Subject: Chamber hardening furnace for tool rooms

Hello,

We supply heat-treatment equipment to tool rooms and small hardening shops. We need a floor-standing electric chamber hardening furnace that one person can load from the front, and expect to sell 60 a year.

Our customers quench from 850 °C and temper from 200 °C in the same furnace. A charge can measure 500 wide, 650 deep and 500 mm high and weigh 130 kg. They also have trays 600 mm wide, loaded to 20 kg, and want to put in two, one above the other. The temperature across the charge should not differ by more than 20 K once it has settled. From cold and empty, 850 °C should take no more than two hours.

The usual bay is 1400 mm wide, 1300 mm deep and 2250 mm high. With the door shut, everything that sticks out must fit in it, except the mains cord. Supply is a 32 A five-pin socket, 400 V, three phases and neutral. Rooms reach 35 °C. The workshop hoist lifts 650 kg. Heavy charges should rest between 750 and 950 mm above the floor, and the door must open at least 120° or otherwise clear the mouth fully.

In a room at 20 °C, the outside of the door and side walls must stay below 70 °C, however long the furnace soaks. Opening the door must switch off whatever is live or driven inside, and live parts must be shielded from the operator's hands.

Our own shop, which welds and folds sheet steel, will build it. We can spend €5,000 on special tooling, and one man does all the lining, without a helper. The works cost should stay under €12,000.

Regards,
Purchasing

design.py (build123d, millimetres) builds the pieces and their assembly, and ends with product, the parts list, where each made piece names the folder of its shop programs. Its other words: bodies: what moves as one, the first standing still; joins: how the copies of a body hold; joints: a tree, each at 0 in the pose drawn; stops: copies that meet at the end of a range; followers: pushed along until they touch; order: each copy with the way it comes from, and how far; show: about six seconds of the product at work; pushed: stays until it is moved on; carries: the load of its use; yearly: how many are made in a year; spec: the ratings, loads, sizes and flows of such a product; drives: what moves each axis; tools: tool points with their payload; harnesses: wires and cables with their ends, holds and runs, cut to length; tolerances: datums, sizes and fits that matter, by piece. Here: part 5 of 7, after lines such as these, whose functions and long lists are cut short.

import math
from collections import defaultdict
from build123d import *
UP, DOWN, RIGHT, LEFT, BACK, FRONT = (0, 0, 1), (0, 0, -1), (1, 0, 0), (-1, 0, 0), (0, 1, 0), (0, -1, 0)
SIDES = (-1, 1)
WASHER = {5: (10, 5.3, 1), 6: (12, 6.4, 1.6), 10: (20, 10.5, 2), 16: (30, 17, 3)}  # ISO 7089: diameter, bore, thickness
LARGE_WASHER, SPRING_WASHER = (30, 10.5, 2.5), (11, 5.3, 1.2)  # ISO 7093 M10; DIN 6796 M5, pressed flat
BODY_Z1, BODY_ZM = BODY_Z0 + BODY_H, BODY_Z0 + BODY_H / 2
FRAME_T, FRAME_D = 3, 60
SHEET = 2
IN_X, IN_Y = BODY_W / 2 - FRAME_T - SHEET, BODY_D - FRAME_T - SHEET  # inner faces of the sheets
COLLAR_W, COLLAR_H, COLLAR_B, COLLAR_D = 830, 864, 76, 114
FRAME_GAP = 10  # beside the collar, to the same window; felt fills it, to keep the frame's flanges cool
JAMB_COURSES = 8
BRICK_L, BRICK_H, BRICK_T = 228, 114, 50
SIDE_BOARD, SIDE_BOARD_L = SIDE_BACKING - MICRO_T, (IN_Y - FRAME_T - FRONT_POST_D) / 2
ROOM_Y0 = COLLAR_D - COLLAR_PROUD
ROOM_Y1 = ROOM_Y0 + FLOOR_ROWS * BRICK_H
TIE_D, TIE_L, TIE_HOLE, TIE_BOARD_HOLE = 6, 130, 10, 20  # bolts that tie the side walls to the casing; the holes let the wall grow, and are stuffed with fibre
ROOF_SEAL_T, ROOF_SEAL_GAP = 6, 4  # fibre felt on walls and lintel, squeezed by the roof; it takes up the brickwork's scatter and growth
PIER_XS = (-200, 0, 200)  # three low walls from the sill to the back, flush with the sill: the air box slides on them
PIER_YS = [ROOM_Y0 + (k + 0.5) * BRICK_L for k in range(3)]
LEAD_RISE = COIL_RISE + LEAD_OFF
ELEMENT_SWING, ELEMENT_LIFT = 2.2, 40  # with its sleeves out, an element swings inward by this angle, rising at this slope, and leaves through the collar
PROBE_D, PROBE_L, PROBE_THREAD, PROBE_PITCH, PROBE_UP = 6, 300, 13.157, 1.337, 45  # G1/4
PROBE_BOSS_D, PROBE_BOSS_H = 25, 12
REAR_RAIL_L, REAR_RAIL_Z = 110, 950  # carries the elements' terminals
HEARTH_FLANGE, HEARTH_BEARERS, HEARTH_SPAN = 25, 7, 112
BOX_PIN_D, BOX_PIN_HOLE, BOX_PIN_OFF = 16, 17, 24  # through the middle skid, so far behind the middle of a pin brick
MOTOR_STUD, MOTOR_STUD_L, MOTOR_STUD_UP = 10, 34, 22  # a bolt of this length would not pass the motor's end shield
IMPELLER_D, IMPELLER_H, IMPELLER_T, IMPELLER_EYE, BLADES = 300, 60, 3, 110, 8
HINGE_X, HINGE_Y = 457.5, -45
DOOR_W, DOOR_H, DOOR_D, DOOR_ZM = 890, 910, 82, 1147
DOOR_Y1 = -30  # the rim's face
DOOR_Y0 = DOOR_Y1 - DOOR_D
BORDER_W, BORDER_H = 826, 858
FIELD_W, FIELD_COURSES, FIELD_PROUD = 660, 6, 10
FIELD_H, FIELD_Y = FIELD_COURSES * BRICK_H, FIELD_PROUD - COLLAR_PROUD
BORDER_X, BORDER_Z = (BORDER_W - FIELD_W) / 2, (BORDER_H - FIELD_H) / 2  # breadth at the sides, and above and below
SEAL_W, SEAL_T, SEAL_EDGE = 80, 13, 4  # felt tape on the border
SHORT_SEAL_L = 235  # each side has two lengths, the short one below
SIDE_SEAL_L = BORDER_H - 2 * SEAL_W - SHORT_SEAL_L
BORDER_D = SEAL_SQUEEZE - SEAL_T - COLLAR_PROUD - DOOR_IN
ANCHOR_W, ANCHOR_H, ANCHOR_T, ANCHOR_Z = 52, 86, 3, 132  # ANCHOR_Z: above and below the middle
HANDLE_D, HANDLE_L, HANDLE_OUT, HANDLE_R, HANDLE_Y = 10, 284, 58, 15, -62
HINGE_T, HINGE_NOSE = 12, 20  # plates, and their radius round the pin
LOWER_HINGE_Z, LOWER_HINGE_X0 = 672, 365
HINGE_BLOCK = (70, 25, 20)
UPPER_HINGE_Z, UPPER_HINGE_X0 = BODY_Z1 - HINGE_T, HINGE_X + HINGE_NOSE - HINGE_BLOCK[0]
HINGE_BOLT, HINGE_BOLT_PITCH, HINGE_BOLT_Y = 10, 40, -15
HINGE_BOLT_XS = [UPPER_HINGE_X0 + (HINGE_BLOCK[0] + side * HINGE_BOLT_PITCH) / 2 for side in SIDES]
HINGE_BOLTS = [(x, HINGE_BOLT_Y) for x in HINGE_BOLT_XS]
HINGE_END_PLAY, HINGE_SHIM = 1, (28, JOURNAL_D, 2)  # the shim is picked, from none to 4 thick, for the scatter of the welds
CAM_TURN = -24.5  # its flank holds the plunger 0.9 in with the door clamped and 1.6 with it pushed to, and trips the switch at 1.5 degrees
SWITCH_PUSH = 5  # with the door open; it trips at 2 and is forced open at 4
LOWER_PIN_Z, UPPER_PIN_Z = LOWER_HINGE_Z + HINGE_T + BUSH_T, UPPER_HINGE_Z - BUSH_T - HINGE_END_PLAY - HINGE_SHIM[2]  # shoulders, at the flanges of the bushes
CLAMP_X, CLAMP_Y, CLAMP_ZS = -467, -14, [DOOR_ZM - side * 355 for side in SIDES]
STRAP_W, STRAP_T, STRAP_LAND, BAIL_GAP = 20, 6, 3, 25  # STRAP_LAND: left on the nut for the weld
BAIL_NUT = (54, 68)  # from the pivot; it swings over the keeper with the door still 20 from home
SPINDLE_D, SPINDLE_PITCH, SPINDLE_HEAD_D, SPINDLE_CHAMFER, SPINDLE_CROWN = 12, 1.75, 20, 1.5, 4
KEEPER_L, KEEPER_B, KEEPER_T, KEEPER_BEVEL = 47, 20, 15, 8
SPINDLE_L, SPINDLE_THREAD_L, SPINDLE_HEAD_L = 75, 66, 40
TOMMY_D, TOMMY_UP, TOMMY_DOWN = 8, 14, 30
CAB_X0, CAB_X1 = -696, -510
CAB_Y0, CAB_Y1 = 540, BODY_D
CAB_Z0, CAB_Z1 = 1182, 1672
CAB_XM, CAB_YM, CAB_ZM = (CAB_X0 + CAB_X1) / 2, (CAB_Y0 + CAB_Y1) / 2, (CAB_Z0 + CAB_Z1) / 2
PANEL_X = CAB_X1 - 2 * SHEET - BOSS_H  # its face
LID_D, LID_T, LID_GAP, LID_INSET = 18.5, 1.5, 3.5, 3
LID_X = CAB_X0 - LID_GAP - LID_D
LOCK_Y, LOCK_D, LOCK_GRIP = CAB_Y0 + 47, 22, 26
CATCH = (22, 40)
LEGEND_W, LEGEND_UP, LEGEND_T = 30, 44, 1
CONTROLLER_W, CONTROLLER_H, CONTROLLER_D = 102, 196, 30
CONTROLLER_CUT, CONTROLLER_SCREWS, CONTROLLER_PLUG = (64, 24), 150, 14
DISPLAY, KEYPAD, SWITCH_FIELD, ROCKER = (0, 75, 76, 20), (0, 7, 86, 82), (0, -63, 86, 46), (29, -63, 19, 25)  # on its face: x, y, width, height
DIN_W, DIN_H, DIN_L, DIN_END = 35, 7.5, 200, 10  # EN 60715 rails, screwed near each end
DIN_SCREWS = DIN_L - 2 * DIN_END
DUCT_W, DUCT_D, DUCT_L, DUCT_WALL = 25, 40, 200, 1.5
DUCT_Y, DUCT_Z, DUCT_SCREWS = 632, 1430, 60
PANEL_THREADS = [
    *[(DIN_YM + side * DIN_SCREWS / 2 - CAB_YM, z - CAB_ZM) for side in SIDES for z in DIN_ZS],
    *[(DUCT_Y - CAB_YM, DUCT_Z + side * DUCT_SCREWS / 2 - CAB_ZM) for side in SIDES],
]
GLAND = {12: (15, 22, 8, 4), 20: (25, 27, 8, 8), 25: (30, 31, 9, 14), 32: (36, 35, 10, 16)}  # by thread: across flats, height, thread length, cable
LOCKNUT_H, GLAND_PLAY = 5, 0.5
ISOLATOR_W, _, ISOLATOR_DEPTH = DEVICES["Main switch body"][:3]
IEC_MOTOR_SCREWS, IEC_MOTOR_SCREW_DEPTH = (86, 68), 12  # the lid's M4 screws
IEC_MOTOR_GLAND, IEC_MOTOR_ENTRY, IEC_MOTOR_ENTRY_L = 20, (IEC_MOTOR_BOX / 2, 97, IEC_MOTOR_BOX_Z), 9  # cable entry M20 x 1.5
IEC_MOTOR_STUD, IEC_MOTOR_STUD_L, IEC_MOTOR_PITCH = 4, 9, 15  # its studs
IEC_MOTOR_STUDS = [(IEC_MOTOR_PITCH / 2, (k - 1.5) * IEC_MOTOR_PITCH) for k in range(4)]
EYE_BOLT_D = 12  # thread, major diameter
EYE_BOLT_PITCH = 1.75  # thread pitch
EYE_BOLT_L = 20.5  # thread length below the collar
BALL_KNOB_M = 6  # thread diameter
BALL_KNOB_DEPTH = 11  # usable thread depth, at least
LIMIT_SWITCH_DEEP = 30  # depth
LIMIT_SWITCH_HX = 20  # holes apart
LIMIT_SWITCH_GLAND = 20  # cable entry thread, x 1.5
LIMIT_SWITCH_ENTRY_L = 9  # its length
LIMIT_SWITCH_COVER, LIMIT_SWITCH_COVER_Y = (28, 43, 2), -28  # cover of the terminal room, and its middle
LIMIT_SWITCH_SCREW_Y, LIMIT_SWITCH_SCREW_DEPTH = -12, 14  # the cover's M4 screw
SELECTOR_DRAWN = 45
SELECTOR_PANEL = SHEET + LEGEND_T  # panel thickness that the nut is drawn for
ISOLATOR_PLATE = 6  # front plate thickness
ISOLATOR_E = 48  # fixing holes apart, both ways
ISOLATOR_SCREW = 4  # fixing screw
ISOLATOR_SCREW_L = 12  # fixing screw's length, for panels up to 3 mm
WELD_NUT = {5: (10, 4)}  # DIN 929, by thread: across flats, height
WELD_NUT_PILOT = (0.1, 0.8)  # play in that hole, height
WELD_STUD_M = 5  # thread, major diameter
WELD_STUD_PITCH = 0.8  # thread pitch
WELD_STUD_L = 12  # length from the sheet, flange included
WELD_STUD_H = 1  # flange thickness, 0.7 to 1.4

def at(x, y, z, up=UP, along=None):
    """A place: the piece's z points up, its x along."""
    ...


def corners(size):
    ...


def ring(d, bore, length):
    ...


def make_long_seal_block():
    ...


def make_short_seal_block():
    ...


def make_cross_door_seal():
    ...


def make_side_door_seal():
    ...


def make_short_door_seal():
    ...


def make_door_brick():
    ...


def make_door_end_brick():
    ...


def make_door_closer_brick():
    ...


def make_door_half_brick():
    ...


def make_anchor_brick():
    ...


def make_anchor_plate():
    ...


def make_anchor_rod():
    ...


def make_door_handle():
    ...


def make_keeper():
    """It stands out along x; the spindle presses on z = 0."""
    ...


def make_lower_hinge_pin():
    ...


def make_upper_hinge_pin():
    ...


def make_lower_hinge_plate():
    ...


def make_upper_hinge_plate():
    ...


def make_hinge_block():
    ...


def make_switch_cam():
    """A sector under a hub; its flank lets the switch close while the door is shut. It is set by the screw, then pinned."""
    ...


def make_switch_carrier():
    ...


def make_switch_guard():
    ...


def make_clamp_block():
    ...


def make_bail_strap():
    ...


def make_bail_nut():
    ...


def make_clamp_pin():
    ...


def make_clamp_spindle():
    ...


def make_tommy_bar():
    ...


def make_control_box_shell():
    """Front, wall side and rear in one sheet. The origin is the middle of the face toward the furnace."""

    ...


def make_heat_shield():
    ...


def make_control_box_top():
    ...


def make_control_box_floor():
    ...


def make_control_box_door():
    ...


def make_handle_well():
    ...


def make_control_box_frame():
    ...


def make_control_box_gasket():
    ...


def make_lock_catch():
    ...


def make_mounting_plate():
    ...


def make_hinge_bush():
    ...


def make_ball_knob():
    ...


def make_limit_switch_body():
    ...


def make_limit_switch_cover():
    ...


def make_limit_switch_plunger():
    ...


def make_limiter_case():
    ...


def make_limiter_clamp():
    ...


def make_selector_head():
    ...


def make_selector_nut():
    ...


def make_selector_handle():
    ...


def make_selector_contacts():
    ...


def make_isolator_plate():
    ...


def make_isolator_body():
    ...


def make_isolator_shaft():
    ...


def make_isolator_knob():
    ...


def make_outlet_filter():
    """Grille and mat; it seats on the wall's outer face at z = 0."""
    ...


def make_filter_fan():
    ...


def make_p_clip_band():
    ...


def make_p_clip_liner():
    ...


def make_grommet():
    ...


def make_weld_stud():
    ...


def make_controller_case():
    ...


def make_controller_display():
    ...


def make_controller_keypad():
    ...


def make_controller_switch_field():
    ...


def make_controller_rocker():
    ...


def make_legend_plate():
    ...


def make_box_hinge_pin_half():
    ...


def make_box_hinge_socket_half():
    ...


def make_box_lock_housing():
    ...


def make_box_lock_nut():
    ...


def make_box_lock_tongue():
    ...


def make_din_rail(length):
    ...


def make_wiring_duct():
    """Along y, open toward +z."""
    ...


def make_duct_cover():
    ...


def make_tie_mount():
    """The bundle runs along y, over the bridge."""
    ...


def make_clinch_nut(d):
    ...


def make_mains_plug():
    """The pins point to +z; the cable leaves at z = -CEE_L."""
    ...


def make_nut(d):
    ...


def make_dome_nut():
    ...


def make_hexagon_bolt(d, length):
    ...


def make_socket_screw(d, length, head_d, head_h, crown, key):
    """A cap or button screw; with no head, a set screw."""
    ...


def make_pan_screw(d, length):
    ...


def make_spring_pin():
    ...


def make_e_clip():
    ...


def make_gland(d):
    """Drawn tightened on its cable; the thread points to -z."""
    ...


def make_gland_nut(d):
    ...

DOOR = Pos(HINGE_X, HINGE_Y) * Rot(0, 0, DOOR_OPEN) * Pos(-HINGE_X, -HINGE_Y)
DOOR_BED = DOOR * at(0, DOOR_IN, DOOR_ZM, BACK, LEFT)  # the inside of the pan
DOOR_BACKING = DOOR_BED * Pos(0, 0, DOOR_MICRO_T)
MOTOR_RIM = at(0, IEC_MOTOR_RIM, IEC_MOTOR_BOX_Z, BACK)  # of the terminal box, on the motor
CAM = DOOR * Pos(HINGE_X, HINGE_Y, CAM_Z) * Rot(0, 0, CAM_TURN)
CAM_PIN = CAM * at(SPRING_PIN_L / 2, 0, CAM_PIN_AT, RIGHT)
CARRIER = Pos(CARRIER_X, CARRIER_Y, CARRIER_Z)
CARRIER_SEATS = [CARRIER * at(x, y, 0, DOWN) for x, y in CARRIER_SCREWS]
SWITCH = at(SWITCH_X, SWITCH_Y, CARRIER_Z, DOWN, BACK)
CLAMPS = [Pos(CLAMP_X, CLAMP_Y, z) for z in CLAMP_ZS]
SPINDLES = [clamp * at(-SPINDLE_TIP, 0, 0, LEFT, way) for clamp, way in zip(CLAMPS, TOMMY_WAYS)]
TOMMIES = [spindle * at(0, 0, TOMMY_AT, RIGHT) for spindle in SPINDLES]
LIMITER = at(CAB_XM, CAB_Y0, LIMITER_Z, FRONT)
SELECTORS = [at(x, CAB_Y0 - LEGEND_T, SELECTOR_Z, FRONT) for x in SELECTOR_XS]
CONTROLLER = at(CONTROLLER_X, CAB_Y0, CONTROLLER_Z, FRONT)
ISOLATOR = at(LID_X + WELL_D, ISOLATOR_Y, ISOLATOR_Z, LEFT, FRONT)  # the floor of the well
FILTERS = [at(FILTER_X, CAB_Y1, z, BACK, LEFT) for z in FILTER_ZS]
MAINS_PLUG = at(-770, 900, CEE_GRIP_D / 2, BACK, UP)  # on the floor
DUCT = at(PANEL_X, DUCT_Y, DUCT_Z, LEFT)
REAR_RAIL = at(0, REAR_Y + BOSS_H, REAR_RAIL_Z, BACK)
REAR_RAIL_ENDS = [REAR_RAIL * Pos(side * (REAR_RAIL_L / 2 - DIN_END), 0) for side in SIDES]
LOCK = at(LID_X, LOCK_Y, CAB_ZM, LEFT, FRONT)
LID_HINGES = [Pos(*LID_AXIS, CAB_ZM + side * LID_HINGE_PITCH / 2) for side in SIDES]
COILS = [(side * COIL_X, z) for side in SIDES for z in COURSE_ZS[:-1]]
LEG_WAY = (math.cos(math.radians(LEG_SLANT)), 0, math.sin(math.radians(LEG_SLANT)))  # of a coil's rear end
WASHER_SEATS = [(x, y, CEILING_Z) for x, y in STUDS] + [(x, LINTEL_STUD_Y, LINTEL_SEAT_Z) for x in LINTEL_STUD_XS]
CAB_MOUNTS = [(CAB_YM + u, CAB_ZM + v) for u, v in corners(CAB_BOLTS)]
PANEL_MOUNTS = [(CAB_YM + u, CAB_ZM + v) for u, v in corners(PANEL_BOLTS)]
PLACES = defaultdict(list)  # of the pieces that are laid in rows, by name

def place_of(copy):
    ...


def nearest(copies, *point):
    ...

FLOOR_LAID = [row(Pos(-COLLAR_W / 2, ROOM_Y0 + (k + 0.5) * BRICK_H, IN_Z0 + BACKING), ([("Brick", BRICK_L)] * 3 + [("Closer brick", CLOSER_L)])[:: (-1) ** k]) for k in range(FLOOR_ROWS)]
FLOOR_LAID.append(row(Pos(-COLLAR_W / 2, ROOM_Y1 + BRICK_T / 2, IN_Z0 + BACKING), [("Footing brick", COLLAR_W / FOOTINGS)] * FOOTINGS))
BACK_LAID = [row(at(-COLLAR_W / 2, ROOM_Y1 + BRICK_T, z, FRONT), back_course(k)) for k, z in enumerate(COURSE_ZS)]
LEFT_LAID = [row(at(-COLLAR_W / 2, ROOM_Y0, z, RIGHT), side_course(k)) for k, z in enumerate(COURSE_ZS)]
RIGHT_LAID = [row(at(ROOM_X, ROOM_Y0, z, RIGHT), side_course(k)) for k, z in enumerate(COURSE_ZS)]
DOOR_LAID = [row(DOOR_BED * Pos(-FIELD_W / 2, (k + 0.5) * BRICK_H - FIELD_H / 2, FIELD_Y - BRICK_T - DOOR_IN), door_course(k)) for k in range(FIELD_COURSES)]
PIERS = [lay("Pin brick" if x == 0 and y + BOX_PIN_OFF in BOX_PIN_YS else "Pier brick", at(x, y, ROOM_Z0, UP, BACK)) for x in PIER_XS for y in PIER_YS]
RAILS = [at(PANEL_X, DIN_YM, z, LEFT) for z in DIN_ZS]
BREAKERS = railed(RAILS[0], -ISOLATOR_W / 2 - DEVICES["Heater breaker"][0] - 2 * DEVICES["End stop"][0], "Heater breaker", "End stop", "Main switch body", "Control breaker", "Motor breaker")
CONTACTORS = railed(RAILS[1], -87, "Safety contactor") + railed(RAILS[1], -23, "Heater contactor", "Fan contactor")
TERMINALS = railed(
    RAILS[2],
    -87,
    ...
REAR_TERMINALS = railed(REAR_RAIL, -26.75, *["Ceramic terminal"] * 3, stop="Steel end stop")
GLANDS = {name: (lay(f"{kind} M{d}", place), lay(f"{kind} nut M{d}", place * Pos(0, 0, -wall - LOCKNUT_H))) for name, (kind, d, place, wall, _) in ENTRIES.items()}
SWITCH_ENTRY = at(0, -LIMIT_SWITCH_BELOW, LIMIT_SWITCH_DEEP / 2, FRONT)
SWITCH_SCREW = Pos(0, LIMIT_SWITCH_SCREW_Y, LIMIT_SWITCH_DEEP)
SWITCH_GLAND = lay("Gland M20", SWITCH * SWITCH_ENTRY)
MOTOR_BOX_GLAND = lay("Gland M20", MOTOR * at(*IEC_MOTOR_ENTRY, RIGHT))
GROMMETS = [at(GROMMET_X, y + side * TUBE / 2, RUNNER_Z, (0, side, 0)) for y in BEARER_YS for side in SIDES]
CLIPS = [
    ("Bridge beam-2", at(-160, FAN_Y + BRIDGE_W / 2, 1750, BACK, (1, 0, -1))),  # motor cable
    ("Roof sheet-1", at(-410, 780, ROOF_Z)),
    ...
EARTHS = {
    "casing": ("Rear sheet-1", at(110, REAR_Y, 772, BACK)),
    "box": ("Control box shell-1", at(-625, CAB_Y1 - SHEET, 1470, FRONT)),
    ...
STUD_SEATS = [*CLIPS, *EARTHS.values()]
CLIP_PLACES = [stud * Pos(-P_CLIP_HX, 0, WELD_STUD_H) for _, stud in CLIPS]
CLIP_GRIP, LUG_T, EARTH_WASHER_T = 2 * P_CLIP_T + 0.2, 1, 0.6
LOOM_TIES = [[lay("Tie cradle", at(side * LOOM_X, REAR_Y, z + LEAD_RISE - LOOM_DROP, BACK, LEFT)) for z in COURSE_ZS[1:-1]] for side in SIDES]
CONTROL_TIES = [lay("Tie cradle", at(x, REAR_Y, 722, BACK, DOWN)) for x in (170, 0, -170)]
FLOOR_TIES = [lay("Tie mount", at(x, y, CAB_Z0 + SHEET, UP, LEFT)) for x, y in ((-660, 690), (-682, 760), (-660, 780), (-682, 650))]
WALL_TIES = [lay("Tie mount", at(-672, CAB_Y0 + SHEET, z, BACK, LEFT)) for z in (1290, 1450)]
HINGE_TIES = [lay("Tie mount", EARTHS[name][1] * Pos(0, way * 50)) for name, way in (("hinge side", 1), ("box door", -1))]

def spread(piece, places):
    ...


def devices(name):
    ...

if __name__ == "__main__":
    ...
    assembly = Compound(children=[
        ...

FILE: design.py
        *spread(make_long_seal_block(), DOOR_BACKING * GridLocations(BORDER_W / 2, FIELD_H + BORDER_Z, 2, 2)),  # Long seal block
        *spread(make_short_seal_block(), DOOR_BACKING * GridLocations(FIELD_W + BORDER_X, BRICK_L, 2, 3)),  # Short seal block
        *spread(make_cross_door_seal(), DOOR_BED * Pos(0, 0, BORDER_D) * GridLocations(BORDER_W / 2, BORDER_H - SEAL_W, 2, 2)),  # Cross door seal
        *spread(make_side_door_seal(), [DOOR_BED * at(side * (BORDER_W - SEAL_W) / 2, SHORT_SEAL_L / 2, BORDER_D, UP, BACK) for side in SIDES]),  # Side door seal
        *spread(make_short_door_seal(), [DOOR_BED * at(side * (BORDER_W - SEAL_W) / 2, -SIDE_SEAL_L / 2, BORDER_D, UP, BACK) for side in SIDES]),  # Short door seal
        *spread(make_door_brick(), PLACES["Door brick"]),  # Door brick
        *spread(make_door_end_brick(), PLACES["Door end brick"]),  # Door end brick
        *spread(make_door_closer_brick(), PLACES["Door closer brick"]),  # Door closer brick
        *spread(make_door_half_brick(), PLACES["Door half brick"]),  # Door half brick
        *spread(make_anchor_brick(), PLACES["Anchor brick"]),  # Anchor brick
        *spread(make_anchor_plate(), [DOOR * at(0, FIELD_Y, DOOR_ZM + side * ANCHOR_Z, BACK) for side in SIDES]),  # Anchor plate
        *spread(make_anchor_rod(), [DOOR * at(0, FIELD_Y, DOOR_ZM + side * ANCHOR_Z, FRONT) for side in SIDES]),  # Anchor rod
        *spread(make_dome_nut(), [DOOR * at(0, DOOR_Y0, DOOR_ZM + side * ANCHOR_Z, FRONT) for side in SIDES]),  # Anchor nut
        DOOR * at(-DOOR_W / 2, HANDLE_Y, DOOR_ZM, BACK, LEFT) * make_door_handle(),  # Door handle-1
        *spread(make_keeper(), [DOOR * at(-DOOR_W / 2, DOOR_Y1 - KEEPER_T, z, BACK, LEFT) for z in CLAMP_ZS]),  # Keeper
        DOOR * Pos(HINGE_X, HINGE_Y, LOWER_PIN_Z) * Rot(0, 0, CAM_TURN) * make_lower_hinge_pin(),  # Lower hinge pin-1
        DOOR * at(HINGE_X, HINGE_Y, UPPER_PIN_Z, DOWN) * make_upper_hinge_pin(),  # Upper hinge pin-1
        DOOR * Pos(HINGE_X, HINGE_Y, UPPER_PIN_Z) * ring(*HINGE_SHIM),  # Hinge shim-1
        Pos(HINGE_X, HINGE_Y, LOWER_HINGE_Z) * make_lower_hinge_plate(),  # Lower hinge plate-1
        Pos(HINGE_X, HINGE_Y, UPPER_HINGE_Z) * make_upper_hinge_plate(),  # Upper hinge plate-1
        Pos(sum(HINGE_BOLT_XS) / 2, -HINGE_BLOCK[1] / 2, UPPER_HINGE_Z - HINGE_BLOCK[2]) * make_hinge_block(),  # Hinge block-1
        *spread(make_hinge_bush(), [Pos(HINGE_X, HINGE_Y, LOWER_HINGE_Z + HINGE_T), at(HINGE_X, HINGE_Y, UPPER_HINGE_Z, DOWN)]),  # Hinge bush
        *spread(ring(*LARGE_WASHER), [Pos(x, y, BODY_Z1) for x, y in HINGE_BOLTS]),  # Hinge washer
        *spread(make_hexagon_bolt(HINGE_BOLT, 30), [Pos(x, y, BODY_Z1 + LARGE_WASHER[2]) for x, y in HINGE_BOLTS]),  # Hinge bolt
        CAM * make_switch_cam(),  # Switch cam-1
        CAM_PIN * make_spring_pin(),  # Cam pin-1
        at(LOWER_HINGE_X0 + HINGE_T / 2, HINGE_Y - HINGE_NOSE + FRAME_T, LOWER_HINGE_Z, FRONT) * make_switch_guard(),  # Switch guard-1
        CARRIER * make_switch_carrier(),  # Switch carrier-1
        *spread(ring(*WASHER[6]), CARRIER_SEATS),  # Carrier washer
        *spread(make_socket_screw(6, 16, 10, 6, 0.6, 5), [seat * Pos(0, 0, WASHER[6][2]) for seat in CARRIER_SEATS]),  # Carrier screw
        SWITCH * make_limit_switch_body(),  # Door switch body-1
        SWITCH * Pos(0, -SWITCH_PUSH) * make_limit_switch_plunger(),  # Door switch plunger-1
        SWITCH * Pos(0, LIMIT_SWITCH_COVER_Y, LIMIT_SWITCH_DEEP - LIMIT_SWITCH_COVER[2]) * make_limit_switch_cover(),  # Door switch cover-1
        SWITCH * SWITCH_SCREW * lid_screw,  # Lid screw-5
        *spread(make_socket_screw(4, 35, 7, 4, 0.4, 3), [SWITCH * Pos(side * LIMIT_SWITCH_HX / 2, 0, LIMIT_SWITCH_DEEP) for side in SIDES]),  # Switch screw
        *spread(make_clamp_block(), CLAMPS),  # Clamp block
        *spread(make_bail_strap(), [clamp * at(0, 0, side * BAIL_GAP / 2, (0, 0, side)) for clamp in CLAMPS for side in SIDES]),  # Bail strap
        *spread(make_bail_nut(), [clamp * at(-BAIL_NUT[0], 0, 0, LEFT) for clamp in CLAMPS]),  # Bail nut
        *spread(make_clamp_pin(), [clamp * Pos(0, 0, BAIL_GAP / 2 + STRAP_T) for clamp in CLAMPS]),  # Clamp pin
        *spread(make_e_clip(), [clamp * at(0, 0, -BAIL_GAP / 2 - STRAP_T - 0.45, DOWN, BACK) for clamp in CLAMPS]),  # Clamp clip
        *spread(make_clamp_spindle(), SPINDLES),  # Clamp spindle
        *spread(make_tommy_bar(), TOMMIES),  # Tommy bar
        *spread(make_ball_knob(), [tommy * at(0, 0, -TOMMY_DOWN, DOWN) for tommy in TOMMIES]),  # Ball knob
        at(CAB_X1, CAB_YM, CAB_ZM, RIGHT) * make_heat_shield(),  # Heat shield-1
        Pos(CAB_X1, CAB_YM, CAB_ZM) * make_control_box_shell(),  # Control box shell-1
        Pos(CAB_X1, CAB_YM, CAB_Z1 - SHEET) * make_control_box_top(),  # Control box top-1
        Pos(CAB_X1, CAB_YM, CAB_Z0) * make_control_box_floor(),  # Control box floor-1
        at(LID_X, CAB_YM, CAB_ZM, RIGHT) * make_control_box_door(),  # Control box door-1
        ISOLATOR * Pos(0, 0, -LID_T) * make_handle_well(),  # Handle well-1
        *spread(make_clinch_nut(ISOLATOR_SCREW), ISOLATOR * at(0, 0, -LID_T, DOWN) * GridLocations(ISOLATOR_E, ISOLATOR_E, 2, 2)),  # Well nut
        FILTERS[0] * make_filter_fan(),  # Filter fan-1
        FILTERS[1] * make_outlet_filter(),  # Outlet filter-1
        at(CAB_X0, CAB_YM, CAB_ZM, RIGHT) * make_control_box_frame(),  # Control box frame-1
        at(CAB_X0, CAB_YM, CAB_ZM, LEFT) * make_control_box_gasket(),  # Control box gasket-1
        at(LID_X + LOCK_GRIP, CAB_Y0 + SHEET + CATCH[0] / 2, CAB_ZM, LEFT) * make_lock_catch(),  # Lock catch-1
        *spread(make_box_hinge_pin_half(), LID_HINGES),  # Box hinge pin half
        *spread(make_box_hinge_socket_half(), LID_HINGES),  # Box hinge socket half
        LOCK * make_box_lock_housing(),  # Lock housing-1
        LOCK * at(0, 0, -LID_T, DOWN) * make_box_lock_nut(),  # Lock nut-1
        LOCK * make_box_lock_tongue(),  # Lock tongue-1
        at(PANEL_X, CAB_YM, CAB_ZM, RIGHT) * make_mounting_plate(),  # Mounting plate-1
        *spread(make_clinch_nut(5), [at(PANEL_X + SHEET, CAB_YM + u, CAB_ZM + v, RIGHT) for u, v in PANEL_THREADS]),  # Rail nut
        *spread(make_hexagon_bolt(6, 12), [at(CAB_X1 - SHEET, y, z, LEFT) for y, z in CAB_MOUNTS] + [at(PANEL_X, y, z, LEFT) for y, z in PANEL_MOUNTS] + [end * Pos(0, 0, 1) for end in REAR_RAIL_ENDS]),  # Mounting bolt
        *spread(make_din_rail(DIN_L), RAILS),  # Device rail
        REAR_RAIL * make_din_rail(REAR_RAIL_L),  # Terminal rail-1
        *spread(cover_screw, [rail * Pos(side * DIN_SCREWS / 2, 0, 1) for rail in RAILS for side in SIDES] + [DUCT * Pos(0, side * DUCT_SCREWS / 2, DUCT_WALL) for side in SIDES]),  # Rail screw
        DUCT * make_wiring_duct(),  # Wiring duct-1
        DUCT * Pos(0, 0, DUCT_D) * make_duct_cover(),  # Duct cover-1
        *devices("Heater breaker"),  # Heater breaker
        *devices("Control breaker"),  # Control breaker
        *devices("Motor breaker"),  # Motor breaker
        *devices("Safety contactor"),  # Safety contactor
        *devices("Heater contactor"),  # Heater contactor
        *devices("Fan contactor"),  # Fan contactor
        *devices("Power terminal"),  # Power terminal
        *devices("Neutral terminal"),  # Neutral terminal
        *devices("Earth terminal"),  # Earth terminal
        *devices("Small terminal"),  # Small terminal
        *devices("Small earth terminal"),  # Small earth terminal
        *devices("End stop"),  # End stop
        *devices("Ceramic terminal"),  # Ceramic terminal
        *devices("Steel end stop"),  # Steel end stop
        CONTROLLER * make_controller_case(),  # Controller case-1
        CONTROLLER * Pos(*DISPLAY[:2], CONTROLLER_D - 1) * make_controller_display(),  # Controller display-1
        CONTROLLER * Pos(*KEYPAD[:2], CONTROLLER_D - 1) * make_controller_keypad(),  # Controller keypad-1
        CONTROLLER * Pos(*SWITCH_FIELD[:2], CONTROLLER_D - 1) * make_controller_switch_field(),  # Controller switch field-1
        CONTROLLER * Pos(*ROCKER[:2], CONTROLLER_D) * make_controller_rocker(),  # Controller rocker-1
        *spread(make_socket_screw(4, 8, 7, 4, 0.4, 3), [CONTROLLER * at(0, side * CONTROLLER_SCREWS / 2, -SHEET, DOWN) for side in SIDES]),  # Controller screw
        LIMITER * make_limiter_case(),  # Limiter case-1
        LIMITER * make_limiter_clamp(),  # Limiter clamp-1
        *spread(make_legend_plate(), [selector * Pos(0, 0, -LEGEND_T) for selector in SELECTORS]),  # Legend plate
        *spread(make_selector_head(), SELECTORS),  # Selector head
        *spread(make_selector_handle(), [selector * Rot(0, 0, SELECTOR_DRAWN) for selector in SELECTORS]),  # Selector handle
        *spread(make_selector_nut(), SELECTORS),  # Selector nut
        *spread(make_selector_contacts(), SELECTORS),  # Selector contacts
        ISOLATOR * make_isolator_plate(),  # Main switch plate-1
        place_of("Main switch body-1") * make_isolator_body(),  # Main switch body-1
        place_of("Main switch body-1") * Pos(0, 0, ISOLATOR_DEPTH) * make_isolator_shaft(),  # Main switch shaft-1
        ISOLATOR * make_isolator_knob(),  # Main switch knob-1
        *spread(make_pan_screw(ISOLATOR_SCREW, ISOLATOR_SCREW_L), ISOLATOR * Pos(0, 0, ISOLATOR_PLATE - 2.5) * GridLocations(ISOLATOR_E, ISOLATOR_E, 2, 2)),  # Main switch screw
        *spread(make_weld_stud(), [stud for _, stud in STUD_SEATS]),  # Weld stud
        *spread(make_grommet(), GROMMETS),  # Grommet
        *spread(make_p_clip_band(), CLIP_PLACES),  # Cable clip
        *spread(make_p_clip_liner(), CLIP_PLACES),  # Cable clip liner
        *spread(make_nut(WELD_STUD_M), [stud * Pos(0, 0, WELD_STUD_H + CLIP_GRIP) for _, stud in CLIPS]),  # Clip nut
        *spread(ring(10, 5.3, EARTH_WASHER_T), [stud * Pos(0, 0, WELD_STUD_H + LUG_T) for _, stud in EARTHS.values()]),  # Earth lock washer
        *spread(make_nut(WELD_STUD_M), [stud * Pos(0, 0, WELD_STUD_H + LUG_T + EARTH_WASHER_T) for _, stud in EARTHS.values()]),  # Earth nut
        *spread(make_tie_mount(), PLACES["Tie cradle"]),  # Tie cradle
        *spread(make_tie_mount(), PLACES["Tie mount"]),  # Tie mount
        *spread(make_gland(32), PLACES["Gland M32"]),  # Gland M32
        *spread(make_gland(25), PLACES["Gland M25"]),  # Gland M25
        *spread(make_gland(20), PLACES["Gland M20"]),  # Gland M20
        *spread(make_gland(12), PLACES["Gland M12"]),  # Gland M12
        *spread(make_gland_nut(32), PLACES["Gland nut M32"]),  # Gland nut M32
        *spread(make_gland_nut(25), PLACES["Gland nut M25"]),  # Gland nut M25
        *spread(make_gland_nut(20), PLACES["Gland nut M20"]),  # Gland nut M20
        *spread(make_gland_nut(12), PLACES["Gland nut M12"]),  # Gland nut M12
        *spread(make_gland(25), PLACES["Brass gland M25"]),  # Brass gland M25
        *spread(make_gland(12), PLACES["Brass gland M12"]),  # Brass gland M12
        *spread(make_gland_nut(25), PLACES["Brass gland nut M25"]),  # Brass gland nut M25
        *spread(make_gland_nut(12), PLACES["Brass gland nut M12"]),  # Brass gland nut M12
        MAINS_PLUG * make_mains_plug(),  # Mains plug-1
    ])


# ---- The product

STEEL, THIN_STEEL, HOT_STEEL, BRICK, FIBRE, HEATER_ALLOY = "mild steel S235", "steel DC01", "stainless steel 310", "firebrick", "ceramic fibre board", "kanthal FeCrAl"
CASING_PAINT, FRAME_PAINT, BRIDGE_PAINT, BOX_PAINT = "#85837a paint", "#8f8074 paint", "#c0c0c0 paint", "#a3a191 paint"


def made(material, finish, *names):
    return {name: {"folder": name.lower().replace(" ", "_").replace("-", "_"), "material": material, "finish": finish} for name in names}


def bought(what, material, finish, grams, *threads):
    return {"bought": what, "material": material, "finish": finish, "grams": grams, **({"threads": list(threads)} if threads else {})}


def thread(male, d, pitch, z0, z1, x=0, y=0):
    return {"male": male, "d": d, "pitch": pitch, "from": [x, y, z0], "to": [x, y, z1]}


def some(name, last, first=1):
    return [f"{name}-{k}" for k in range(first, last + 1)]


def joined(how, base, *copies):
    return [[base, copy, how] for copy in copies]


def paired(how, these, those):
    return [[a, b, how] for a, b in zip(these, those)]


def backed(wall, front, rear):
    """Each brick of a side wall to the board behind it."""
    return [[brick, front if place_of(brick).position.Y < IN_Y - SIDE_BOARD_L else rear, "glue"] for course in wall for brick in course]


def put(way, travel, *copies):
    """One step for each copy."""
    return [{"put": [copy], "from": way, "travel": travel} for copy in copies]


def together(way, travel, *copies):
    return [{"put": list(copies), "from": way, "travel": travel}]


def led(copy, *path):
    return [{"put": [copy], "path": list(path)}]


def group(name, first, *steps):
    return [{"group": name, "steps": [{"put": first if isinstance(first, list) else [first]}, *sum(steps, [])]}]


def turned(degrees, x, y, z=0):
    return list(Vector(x, y, z).rotate(Axis.Z, degrees))


def against(way):
    return [-v for v in way]


def spot(place, x=0, y=0, z=0):
    """A point of a place, in the product's frame."""
    return [round(v, 2) for v in (place * Pos(x, y, z)).position]


def heading(place, way=UP):
    """A direction of a place, in the product's frame."""
    return [round(v, 4) for v in (place * Pos(*way)).position - place.position]


def tapped_hole(place, d, pitch, depth):
    return {"male": False, "d": d, "pitch": pitch, "from": spot(place), "to": spot(place, z=-depth)}


def twisted_on(first, last):
    return [{"put": [f"Locking washer-{k}"], "turn": {"at": WASHER_SEATS[k - 1], "axis": UP, "angle": 90}, "from": DOWN, "travel": 30} for k in range(first, last + 1)]


def element(k):
    """Two coils on their tubes are welded up on the bench, and go in as one through the collar."""
    x, z = COILS[2 * k - 2]
    inward = RIGHT if x < 0 else LEFT
    axis = Axis((x, ROOM_Y1, z + LEAD_RISE), Vector(UP).rotate(Axis.Y, -inward[0] * ELEMENT_LIFT) * inward[0])
    halves = [step for n in (2 * k - 1, 2 * k) for step in group(f"coil {n}", COIL_NAMES[n - 1], put(LEG_WAY, 30, f"Lead-out-{n}", f"Lead pin-{n}"), put(FRONT, 700, f"Support tube-{n}"))]
    pair = group(f"element {k}", f"Coil link-{k}", put(against(inward), 50, f"@coil {2 * k - 1}", f"@coil {2 * k}"))
    swing = {"at": list(axis.position), "axis": list(axis.direction), "angle": ELEMENT_SWING}
    return [*halves, *pair, {"put": [f"@element {k}"], "turn": swing, "from": list(Vector(FRONT).rotate(axis, ELEMENT_SWING)), "travel": 1000}]


def studs_on(*copies):
    return [step for k, (seat, stud) in enumerate(STUD_SEATS, 1) if seat in copies for step in put(heading(stud), 20, f"Weld stud-{k}")]


MOTOR_NAME = "IEC induction motor 80 B5, 0.75 kW, 1400 rpm, 230/400 V, cable entry M20"
SWITCH_NAME = "limit switch EN 50047, metal housing, screw terminals, roller plunger, slow-action contacts 1 NC 1 NO, 240 V 3 A"
CONTROLLER_NAME = "programme temperature controller 230 V 5 W, type K input, control and alarm relay outputs 3 A, with mains switch"
LIMITER_NAME = "panel temperature limiter 96 x 48, 230 V 5 W, over-temperature cut-out with manual reset, relay output 3 A"
SELECTOR_NAME = "selector switch head 22 mm, 2 positions, maintained"
ISOLATOR_NAME = "main switch disconnector 40 A 400 V, 3-pole, for a 35 mm rail, with its shaft 6 x 6"
ISOLATOR_KNOB_NAME = "main switch handle 0-1 with detents and door coupling, padlockable, red on yellow, plate 64 x 64"
CLIP_NAME = "P-clip 8 mm, band 12 wide, rubber-lined steel, M5"
FELT_NAME = f"ceramic fibre felt tape {BRICK_T} x {ROOF_SEAL_T}, 1260 C"
SEAL_NAME = f"ceramic fibre felt tape {SEAL_W} x {SEAL_T}, 1260 C"
LID_HINGE_NAME = "weld-on hinge 10 x 50 with wings"
LOCK_NAME = "quarter-turn cabinet lock, 7 mm square, grip 26"

# Motor lid, switch cover, panel clip, ring nuts and main switch handle come with their units, and are named apart
# Set screws, motor studs and nuts, the screws of bridge, door switch and its carrier, and the ball knobs take thread lock for 200 C.
PIECES = {
    **made(STEEL, CASING_PAINT, "Leg", "Foot plate", "Stand rail", "Base runner", "Stand bearer", "Base plate", "Front post", "Side sheet", "Rear sheet", "Rear post", "Left top angle", "Right top angle", "Rear top angle"),
    **made(STEEL, CASING_PAINT, "Eye boss", "Mounting boss", "Probe boss", "Cover post", "Gland plate", "Roof sheet"),
    **made(STEEL, CASING_PAINT, "Door pan", "Keeper stile", "Hinge stile", "Keeper", "Lower hinge pin", "Upper hinge pin", "Lower hinge plate", "Upper hinge plate", "Switch guard"),
    **made(THIN_STEEL, CASING_PAINT, "Terminal cover"),
    **made(STEEL, FRAME_PAINT, "Front frame", "Door rim", "Hinge block", "Clamp block"),
    **made(STEEL, BRIDGE_PAINT, "Bridge beam", "Bridge cover", "Motor plate"),
    **made(THIN_STEEL, BOX_PAINT, "Control box shell", "Control box top", "Control box floor", "Control box frame", "Control box door", "Handle well", "Lock catch"),
    **made("galvanised steel DX51D", "zinc steel", "Mounting plate"),
    **made("foam", "black rubber", "Control box gasket"),
    **made(STEEL, "zinc steel", "Bail strap", "Bail nut", "Packing retainer", "Switch carrier"),
    **made("steel C45", "zinc steel", "Clamp pin", "Clamp spindle"),
    **made("steel C45", "blackened steel", "Switch cam", "Tommy bar"),
    **made("stainless steel 304", "stainless", "Door handle"),
    **made(FIBRE, "#ebe7de", "Floor board", "Side board", "Rear board", "Sill board", "Lintel board", "Lower roof board", "Upper roof board", "Shaft plug", "Keeper side strip", "Hinge side strip", "Door top strip", "Door board"),
    **made(FIBRE, "#e4d9cf", "Long seal block", "Short seal block"),
    **made(FIBRE, "#c9cacc", *[f"{wall} microporous panel" for wall in ("Floor", "Post", "Side", "Rear", "Roof", "Door")]),
    **made(BRICK, "#e2cfb6", "Brick", "Tie brick", "Closer brick", "Footing brick", "Peg brick", "Half peg brick", "Pier brick", "Door brick", "Door end brick", "Door closer brick", "Door half brick", "Anchor brick"),
    **made("refractory brick ceramic", "#c9a877", "Pin brick"),
    **made(BRICK, "#3d332e", "Back brick", "Back closer brick", "Earth rod brick", "Left lead brick", "Right lead brick", "Short lead brick", "Left probe brick", "Right probe brick"),
    **made(BRICK, "#d8cac1", "Sill brick", "Jamb brick", "Lintel brick"),
    **made("ceramic C410", "#cdb994", "Tube peg", "Lead sleeve", "Probe sleeve"),
    **made("ceramic Al2O3", "#f0ece2", "Support tube"),
    **made(HEATER_ALLOY, "steel", "Heating coil", "Right heating coil", "Coil link", "Lead-out", "Lead pin"),
    **made(HOT_STEEL, "#75625e", "Air box side", "Air box roof", "Roof rib", "Side baffle", "Top baffle", "Hearth bearer", "Air box skid", "Skid collar", "Air box pin", "Earth rod", "Inlet plate", "Inlet ring", "Inlet pin"),
    **made(HOT_STEEL, "#8c7a77", "Air box rim", "Shelf rail", "Floor plate", "Floor edge"),
    **made(HOT_STEEL, "#55535a", "Anchor plate", "Anchor rod"),
    **made(HOT_STEEL, "stainless", "Roof stud", "Lintel stud", "Locking washer", "Fan shaft", "Impeller hub", "Impeller disc", "Impeller blade", "Impeller shroud"),
    **made("aluminium 6061-T6", "aluminium", "Cooling wheel"),
    **made("aluminium 5052-H32", "aluminium", "Heat shield"),
    **made("graphite", "#2e2e30", "Shaft packing"),
    "Fan motor housing": bought(MOTOR_NAME, "aluminium", "#85867f paint", 8200, tapped_hole(at(*IEC_MOTOR_ENTRY, RIGHT), IEC_MOTOR_GLAND, 1.5, IEC_MOTOR_ENTRY_L), *[tapped_hole(MOTOR_RIM * Pos(x, y), 4, 0.7, IEC_MOTOR_SCREW_DEPTH) for x, y in corners(IEC_MOTOR_SCREWS)]),
    "Fan motor terminals": bought(MOTOR_NAME, "brass", "brass", 70, *[thread(True, IEC_MOTOR_STUD, 0.7, 0, IEC_MOTOR_STUD_L, x, y) for x, y in IEC_MOTOR_STUDS]),
    "Terminal box lid": bought("terminal box lid with gasket, IEC frame 80", "aluminium", "#85867f paint", 90),
    "Fan motor cowl": bought(MOTOR_NAME, "mild steel", "#cfcfc6 paint", 520),
    "Fan motor shaft": bought(MOTOR_NAME, "steel C45", "steel", 855),
    "Eye bolt": bought("eye bolt DIN580 M12, 340 kg, steel C15E", "forged steel C15E", CASING_PAINT, 163, thread(True, EYE_BOLT_D, EYE_BOLT_PITCH, -EYE_BOLT_L, 0)),
    "Hinge bush": bought("flanged sintered bush 20 x 26 x 15, flange 32 x 3", "sintered bronze SINT-A50, oil-soaked", "bronze", 27),
    "Ball knob": bought("ball knob DIN 319 C25, M6, black", "phenolic plastic", "polished black plastic", 11, thread(False, BALL_KNOB_M, 1, 0, BALL_KNOB_DEPTH)),
    "Side roof seal": bought(f"{FELT_NAME}, {ROOM_Y1 - ROOM_Y0} long", "ceramic fibre felt", "#f2efe8", 33),
    "End roof seal": bought(f"{FELT_NAME}, {COLLAR_W} long", "ceramic fibre felt", "#f2efe8", 40),
    "Frame seal": bought(f"ceramic fibre felt tape {FRAME_GAP} x {ROOF_SEAL_T}, 1260 C, {COLLAR_H} long", "ceramic fibre felt", "#f2efe8", 8),
    "Cross door seal": bought(f"{SEAL_NAME}, {BORDER_W // 2} long", "ceramic fibre felt", "#ece1d8", 69),
    "Side door seal": bought(f"{SEAL_NAME}, {SIDE_SEAL_L} long", "ceramic fibre felt", "#ece1d8", 77),
    "Short door seal": bought(f"{SEAL_NAME}, {SHORT_SEAL_L} long", "ceramic fibre felt", "#ece1d8", 39),
    "Earth rod packing": bought("ceramic fibre rope 5, 1260 C, 280 long", "ceramic fibre felt", "#f2efe8", 3),
    "Thermocouple": bought(f"temperature probe K, {PROBE_D} x {PROBE_L}, G1/4, cable, 1000 C", "stainless steel", "stainless", 82, thread(True, PROBE_THREAD, PROBE_PITCH, 0, -PROBE_BOSS_H)),
    "Door switch body": bought(SWITCH_NAME, "zinc", "#8a8878 paint", 80, tapped_hole(SWITCH_ENTRY, LIMIT_SWITCH_GLAND, 1.5, LIMIT_SWITCH_ENTRY_L), tapped_hole(SWITCH_SCREW, 4, 0.7, LIMIT_SWITCH_SCREW_DEPTH)),
    "Door switch cover": bought("terminal cover with gasket, for a housing 31 wide to EN 50047", "zinc", "#8a8878 paint", 15),
    "Door switch plunger": bought(SWITCH_NAME, "stainless steel", "steel", 13),
    "Controller case": bought(CONTROLLER_NAME, "ABS V0", "#c4c5c0 plastic", 450, *[thread(False, 4, 0.7, 0, 8, 0, side * CONTROLLER_SCREWS / 2) for side in SIDES]),
    "Controller display": bought(CONTROLLER_NAME, "acrylic", "#a3283a plastic", 2),
    "Controller keypad": bought(CONTROLLER_NAME, "PET", "white plastic", 10),
    "Controller switch field": bought(CONTROLLER_NAME, "ABS V0", "#9fa8ad plastic", 4),
    "Controller rocker": bought(CONTROLLER_NAME, "PA6", "black plastic", 4),
    "Limiter case": bought(LIMITER_NAME, "ABS", "black plastic", 190),
    "Limiter clamp": bought("panel clip for a 96 x 48 instrument", "ABS", "grey plastic", 9),
    "Legend plate": bought("legend holder 30 wide for a 22 mm switch", "PA6", "#c3c4c6 plastic", 3),
    "Selector head": bought(SELECTOR_NAME, "PA6", "black plastic", 12, thread(True, 22, 1.5, -2, -16)),
    "Selector nut": bought("ring nut M22 x 1.5", "PA6", "grey plastic", 2.5, thread(False, 22, 1.5, -SELECTOR_PANEL, -SELECTOR_PANEL - 5)),
    "Selector handle": bought(SELECTOR_NAME, "PA6", "black plastic", 7),
    "Selector contacts": bought("switch contact block 1 NO, 240 V 3 A, with its clip for a 22 mm head", "PA6", "grey plastic", 20),

    "Main switch plate": bought(ISOLATOR_KNOB_NAME, "ABS", "yellow plastic", 20),
    "Main switch body": bought(ISOLATOR_NAME, "PA6-GF30 V0", "light grey plastic", 130),
    "Main switch shaft": bought(ISOLATOR_NAME, "zinc steel", "zinc steel", 35),
    "Main switch knob": bought(ISOLATOR_KNOB_NAME, "PA6", "red plastic", 16),
    "Filter fan": bought("cabinet filter fan, cut-out 124, 55 m3/h, 230 V 19 W", "ABS V0", "light grey plastic", 1000),
    "Outlet filter": bought("cabinet filter fan, cut-out 124, outlet filter alone", "ABS V0", "light grey plastic", 176),
    "Box hinge pin half": bought(LID_HINGE_NAME, STEEL, BOX_PAINT, 24),
    "Box hinge socket half": bought(LID_HINGE_NAME, STEEL, BOX_PAINT, 18),
    "Lock housing": bought(LOCK_NAME, "zinc", "chrome", 40, thread(True, LOCK_D, 1.5, 0, -18)),
    "Lock nut": bought(LOCK_NAME, "zinc steel", "zinc steel", 9, thread(False, LOCK_D, 1.5, 0, LOCKNUT_H)),
    "Lock tongue": bought(LOCK_NAME, "zinc steel", "zinc steel", 45),
    "Device rail": bought(f"DIN rail 35 x 7.5, {DIN_L} long", "galvanised steel DX51D", "zinc steel", 70),
    "Terminal rail": bought(f"DIN rail 35 x 7.5, {REAR_RAIL_L} long", "galvanised steel DX51D", "zinc steel", 38),
    "Wiring duct": bought(f"slotted wiring duct {DUCT_W} x {DUCT_D}, {DUCT_L} long, halogen-free", "PC V0", "grey plastic", 32),
    "Duct cover": bought(f"snap-on cover for a wiring duct {DUCT_W} wide, {DUCT_L} long, halogen-free", "PC V0", "grey plastic", 15),
    "Heater breaker": bought("circuit breaker 3-pole B32 400 V", "PA6-GF30 V0", "light grey plastic", 204),
    "Control breaker": bought("circuit breaker 1-pole C6 230 V", "PA6-GF30 V0", "light grey plastic", 68),
    "Motor breaker": bought("motor protection breaker 3-pole 1.6 to 2.5 A 400 V, 1 NO auxiliary", "PA6-GF30 V0", "light grey plastic", 260),
    "Safety contactor": bought("contactor 3-pole 40 A AC-1, coil 230 V 50 Hz", "PA6-GF30 V0", "dark grey plastic", 370),
    "Heater contactor": bought("contactor 3-pole 40 A AC-1, coil 230 V 50 Hz, with suppressor", "PA6-GF30 V0", "dark grey plastic", 380),
    "Fan contactor": bought("contactor 3-pole 9 A, coil 230 V 50 Hz, 1 NO auxiliary", "PA6-GF30 V0", "dark grey plastic", 180),
    "Power terminal": bought("feed-through rail terminal 10 mm2 57 A, grey", "PA6-GF30 V0", "light grey plastic", 14),
    "Neutral terminal": bought("feed-through rail terminal 10 mm2 57 A, blue", "PA6-GF30 V0", "#2f6fc0 plastic", 14),
    "Earth terminal": bought("rail earth terminal 10 mm2", "PA6-GF30 V0", "#7fae2c plastic", 20),
    "Small terminal": bought("feed-through rail terminal 4 mm2 32 A, grey", "PA6-GF30 V0", "light grey plastic", 9),
    "Small earth terminal": bought("rail earth terminal 4 mm2", "PA6-GF30 V0", "#7fae2c plastic", 13),
    "Cable clip": bought(CLIP_NAME, "zinc steel", "zinc steel", 4.9),
    "Cable clip liner": bought(CLIP_NAME, "rubber", "black rubber", 0.9),
    "Grommet": {**bought("rubber grommet for a 16 mm hole, 16 x 12, 2 mm panel", "rubber", "black rubber", 1.44), "flexible": True},  # it is folded to go into its hole
    "Weld stud": bought("weld stud M5 x 12, ISO 13918 PT, steel 4.8, copper plated", STEEL, "copper plated steel", 1.6, thread(True, WELD_STUD_M, WELD_STUD_PITCH, 2, WELD_STUD_L)),
    "Earth lock washer": bought("toothed lock washer DIN6798 A5.3", "spring steel", "zinc steel", 0.25),
    "Tie cradle": bought("weld-on cable tie mount 19 x 19", STEEL, CASING_PAINT, 5),
    "Tie mount": bought("self-adhesive cable tie mount 19 x 19", "PA6", "white plastic", 1),
    "End stop": bought("end stop clip for a 35 mm rail", "PA6", "grey plastic", 9),
    "Ceramic terminal": bought("feed-through rail terminal 10 mm2 57 A, ceramic body, 220 C", "ceramic steatite", "#efece2", 32),
    "Steel end stop": bought("end stop clip for a 35 mm rail, steel", "zinc steel", "zinc steel", 24),
    **{f"Brass gland M{d}": bought(f"brass cable gland M{d} x 1.5, silicone seal, 180 C, IP68", "brass", "nickel", round(d * d / 11), thread(True, d, 1.5, 0, -GLAND[d][2])) for d in (12, 25)},
    **{f"Brass gland nut M{d}": bought(f"gland locknut M{d} x 1.5, brass", "brass", "nickel", round(d / 3), thread(False, d, 1.5, 0, LOCKNUT_H)) for d in (12, 25)},
    **{f"Gland M{d}": bought(f"cable gland M{d} x 1.5, nylon, IP68", "PA6", "dark grey plastic", round(d * d / 30), thread(True, d, 1.5, 0, -size[2])) for d, size in GLAND.items()},
    **{f"Gland nut M{d}": bought(f"gland locknut M{d} x 1.5, nylon", "PA6", "dark grey plastic", d / 8, thread(False, d, 1.5, 0, LOCKNUT_H)) for d in GLAND},
    "Mains plug": bought("mains plug CEE 32 A 400 V, 5-pin, IP44, ready fitted on its cord", "PA6", "red plastic", 260),
    "Impeller key": bought("parallel key DIN6885 A 6 x 6 x 28, stainless", "stainless steel", "stainless", 7),
    **dict.fromkeys(("Fan shaft pin", "Cam pin"), bought("slotted spring pin ISO 8752 5 x 40, heavy duty, 17.54 kN", "spring steel", "oiled spring steel", 3.7)),
    "Split pin": bought("opened split pin ISO1234 3.2 x 20, in 10 mm pin, heat-resisting steel", HOT_STEEL, "stainless", 1.4),
    "Conical washer": bought("conical spring washer DIN 6796 M5, stainless", "stainless spring steel 301", "stainless", 0.7),
    "Hinge washer": bought("large or penny washer ISO7093 M10, 30 x 2.5, zinc steel", "mild steel", "zinc steel", 12.17),
    "Hinge shim": bought("shim washer DIN 988 20 x 28 x 2", "spring steel", "oiled spring steel", 4.7),
    "Weld nut": bought("hexagon weld nut DIN 929 M5, steel", STEEL, "steel", 2, thread(False, 5, 0.8, -WELD_NUT_PILOT[1], WELD_NUT[5][1])),
    "Roof screw": {"bought": "ISO7380 M5x10"},
    "Cover screw": {"bought": "ISO7380 M5x8"},
    "Bridge screw": {"bought": "ISO7380 M5x10"},
    "Rail screw": {"bought": "ISO7380 M5x8"},
    "Main switch screw": {"bought": "ISO7045 M4x12"},
    "Lid screw": {"bought": "ISO7045 M4x12"},
    "Lug nut": {"bought": "ISO4032 M4", "material": "brass", "finish": "brass"},
    "Clip nut": {"bought": "ISO4032 M5"},
    "Earth nut": {"bought": "ISO4032 M5"},
    "Rail nut": {"bought": "CLINCH M5"},
    "Retainer nut": {"bought": "CLINCH M4"},
    "Well nut": {"bought": "CLINCH M4"},
    "Retainer screw": {"bought": "ISO4762 M4x8"},
    "Controller screw": {"bought": "ISO4762 M4x8"},
    "Switch screw": {"bought": "ISO4762 M4x35"},
    "Carrier screw": {"bought": "ISO4762 M6x16"},
    "Carrier washer": {"bought": "ISO7089 M6"},
    "Mounting bolt": {"bought": "ISO4017 M6x12"},
    "Hinge bolt": {"bought": "ISO4017 M10x30"},  # 8.8, at 45 N m: friction keeps the door's setting
    "Motor washer": {"bought": "ISO7089 M10"},
    "Motor stud": {"bought": f"ROD M{MOTOR_STUD}x{MOTOR_STUD_L}"},
    "Motor nut": {"bought": "ISO4032 M10"},
    "Set screw": {"bought": "ISO4026 M6x10"},
    "Clamp clip": {"bought": "DIN6799 7"},
    "Anchor nut": {"bought": "DIN1587 M5", "finish": "stainless"},
    "Inlet washer": {"bought": "ISO7089 M10", "material": HOT_STEEL, "finish": "stainless"},
    "Wall bolt": {"bought": f"ISO4017 M{TIE_D}x{TIE_L}", "material": HOT_STEEL, "finish": "stainless"},  # finger tight
    "Terminal washer": {"bought": "ISO7089 M5", "material": "stainless steel 304", "finish": "stainless"},
    "Terminal nut": {"bought": "ISO4032 M5", "material": "stainless steel 304", "finish": "stainless"},
    "Earth rod nut": {"bought": "ISO4032 M6", "material": "stainless steel 304", "finish": "stainless"},
    "Impeller washer": {"bought": "ISO7089 M16", "material": HOT_STEEL, "finish": "stainless"},
    "Impeller nut": {"bought": "ISO4032 M16", "material": HOT_STEEL, "finish": "stainless"},
    "Impeller lock nut": {"bought": "ISO4035 M16", "material": HOT_STEEL, "finish": "stainless"},
}
PIECES["Bail nut"]["threads"] = [thread(False, SPINDLE_D, SPINDLE_PITCH, 0, BAIL_NUT[1] - BAIL_NUT[0])]
PIECES["Clamp spindle"]["threads"] = [thread(True, SPINDLE_D, SPINDLE_PITCH, 0, SPINDLE_THREAD_L)]

COIL_COUNT = len(COILS)
COIL_NAMES = [*some("Heating coil", COIL_COUNT // 2), *some("Right heating coil", COIL_COUNT // 2)]
BEARERS, SKIDS = some("Hearth bearer", HEARTH_BEARERS), some("Air box skid", len(PIER_XS))
TIE_BOSSES = (some("Mounting boss", 14, 11), some("Mounting boss", 18, 15))
EARTH_STUDS = dict(zip(EARTHS, some("Weld stud", len(STUD_SEATS), len(CLIPS) + 1)))
CRADLES = some("Tie cradle", len(PLACES["Tie cradle"]))
STILES, SIDE_STRIPS = ["Hinge stile-1", "Keeper stile-1"], ["Hinge side strip-1", "Keeper side strip-1"]
DOOR_BACKS = [*SIDE_STRIPS, *some("Door top strip", 2), "Door microporous panel-1"]
DOOR_FIBRE = [*some("Long seal block", 4), *some("Short seal block", 6), "Door board-1"]
DOOR_SEALS = [*some("Cross door seal", 4), *some("Side door seal", 2), *some("Short door seal", 2)]
ROOF_SEALS = [*some("Side roof seal", 2), *some("End roof seal", 2)]
PEG_BRICKS = [course[end] for wall in (LEFT_LAID, RIGHT_LAID) for course in wall[:-1] for end in (0, -1)]
PIER_BEDS = [nearest(sum(FLOOR_LAID, []), x, y + BOX_PIN_OFF) for x in PIER_XS for y in PIER_YS]
JAMBS = (some("Jamb brick", JAMB_COURSES), some("Jamb brick", 2 * JAMB_COURSES, JAMB_COURSES + 1))

BODIES = {
    "frame": [],
    "door": ["Door pan-1", "Door rim-1", *STILES, *DOOR_BACKS, *DOOR_FIBRE, *DOOR_SEALS, *sum(DOOR_LAID, []), *some("Anchor plate", 2), *some("Anchor rod", 2), *some("Anchor nut", 2), "Door handle-1", *some("Keeper", 2), "Lower hinge pin-1", "Upper hinge pin-1", "Hinge shim-1", "Switch cam-1", "Set screw-3", "Cam pin-1"],
    "fan": ["Fan motor shaft-1", "Fan shaft-1", "Fan shaft pin-1", "Cooling wheel-1", *some("Set screw", 2), "Impeller hub-1", "Impeller disc-1", *some("Impeller blade", BLADES), "Impeller shroud-1", "Impeller key-1", "Impeller washer-1", "Impeller nut-1", "Impeller lock nut-1"],
    "upper bail": ["Bail strap-1", "Bail strap-2", "Bail nut-1"],
    "lower bail": ["Bail strap-3", "Bail strap-4", "Bail nut-2"],
    "upper spindle": ["Clamp spindle-1", "Tommy bar-1", "Ball knob-1"],
    "lower spindle": ["Clamp spindle-2", "Tommy bar-2", "Ball knob-2"],
    "switch plunger": ["Door switch plunger-1"],
    "fan selector": ["Selector handle-1"],
    "heat selector": ["Selector handle-2"],
    "main switch": ["Main switch knob-1"],
    "main switch shaft": ["Main switch shaft-1"],
    "control box door": ["Control box door-1", "Handle well-1", *some("Well nut", 4), "Main switch plate-1", *some("Main switch screw", 4), *some("Box hinge socket half", 2), "Lock housing-1", "Lock nut-1", EARTH_STUDS["box door"], "Earth lock washer-4", "Earth nut-4", HINGE_TIES[1]],
    "lock tongue": ["Lock tongue-1"],
}

# Seams are MAG on mild steel and TIG on stainless and heater alloy; studs go on with the stud gun, nuts and lead pins with the spot welder.
# The folded corners of front frame, door pan, control box door and its well are welded shut, but drawn open
JOINS = [
    *joined("weld", "Base plate-1", *some("Leg", 4), *some("Base runner", 2), *some("Stand bearer", 2), "Front frame-1", *some("Side sheet", 2), "Rear sheet-1", *some("Rear post", 2)),
    *paired("weld", some("Foot plate", 4), some("Leg", 4)),
    *paired("weld", some("Stand rail", 2) * 2, ["Leg-1", "Leg-3", "Leg-2", "Leg-4"]),
    *paired("weld", some("Stand bearer", 2) * 2, ["Base runner-1"] * 2 + ["Base runner-2"] * 2),
    *joined("weld", "Front frame-1", "Leg-1", "Leg-3", *some("Base runner", 2), *some("Front post", 2), *some("Side sheet", 2), "Left top angle-1", "Right top angle-1", *some("Eye boss", 2), "Lower hinge plate-1", "Hinge block-1", *some("Clamp block", 2)),
    *joined("weld", "Side sheet-1", "Front post-1", "Rear post-1", "Left top angle-1", *some("Mounting boss", 4), *TIE_BOSSES[0]),
    *joined("weld", "Side sheet-2", "Front post-2", "Rear post-2", "Right top angle-1", *TIE_BOSSES[1]),
    *joined("weld", "Left top angle-1", "Rear top angle-1", "Eye boss-3"),
    *joined("weld", "Right top angle-1", "Rear top angle-1", "Eye boss-4"),
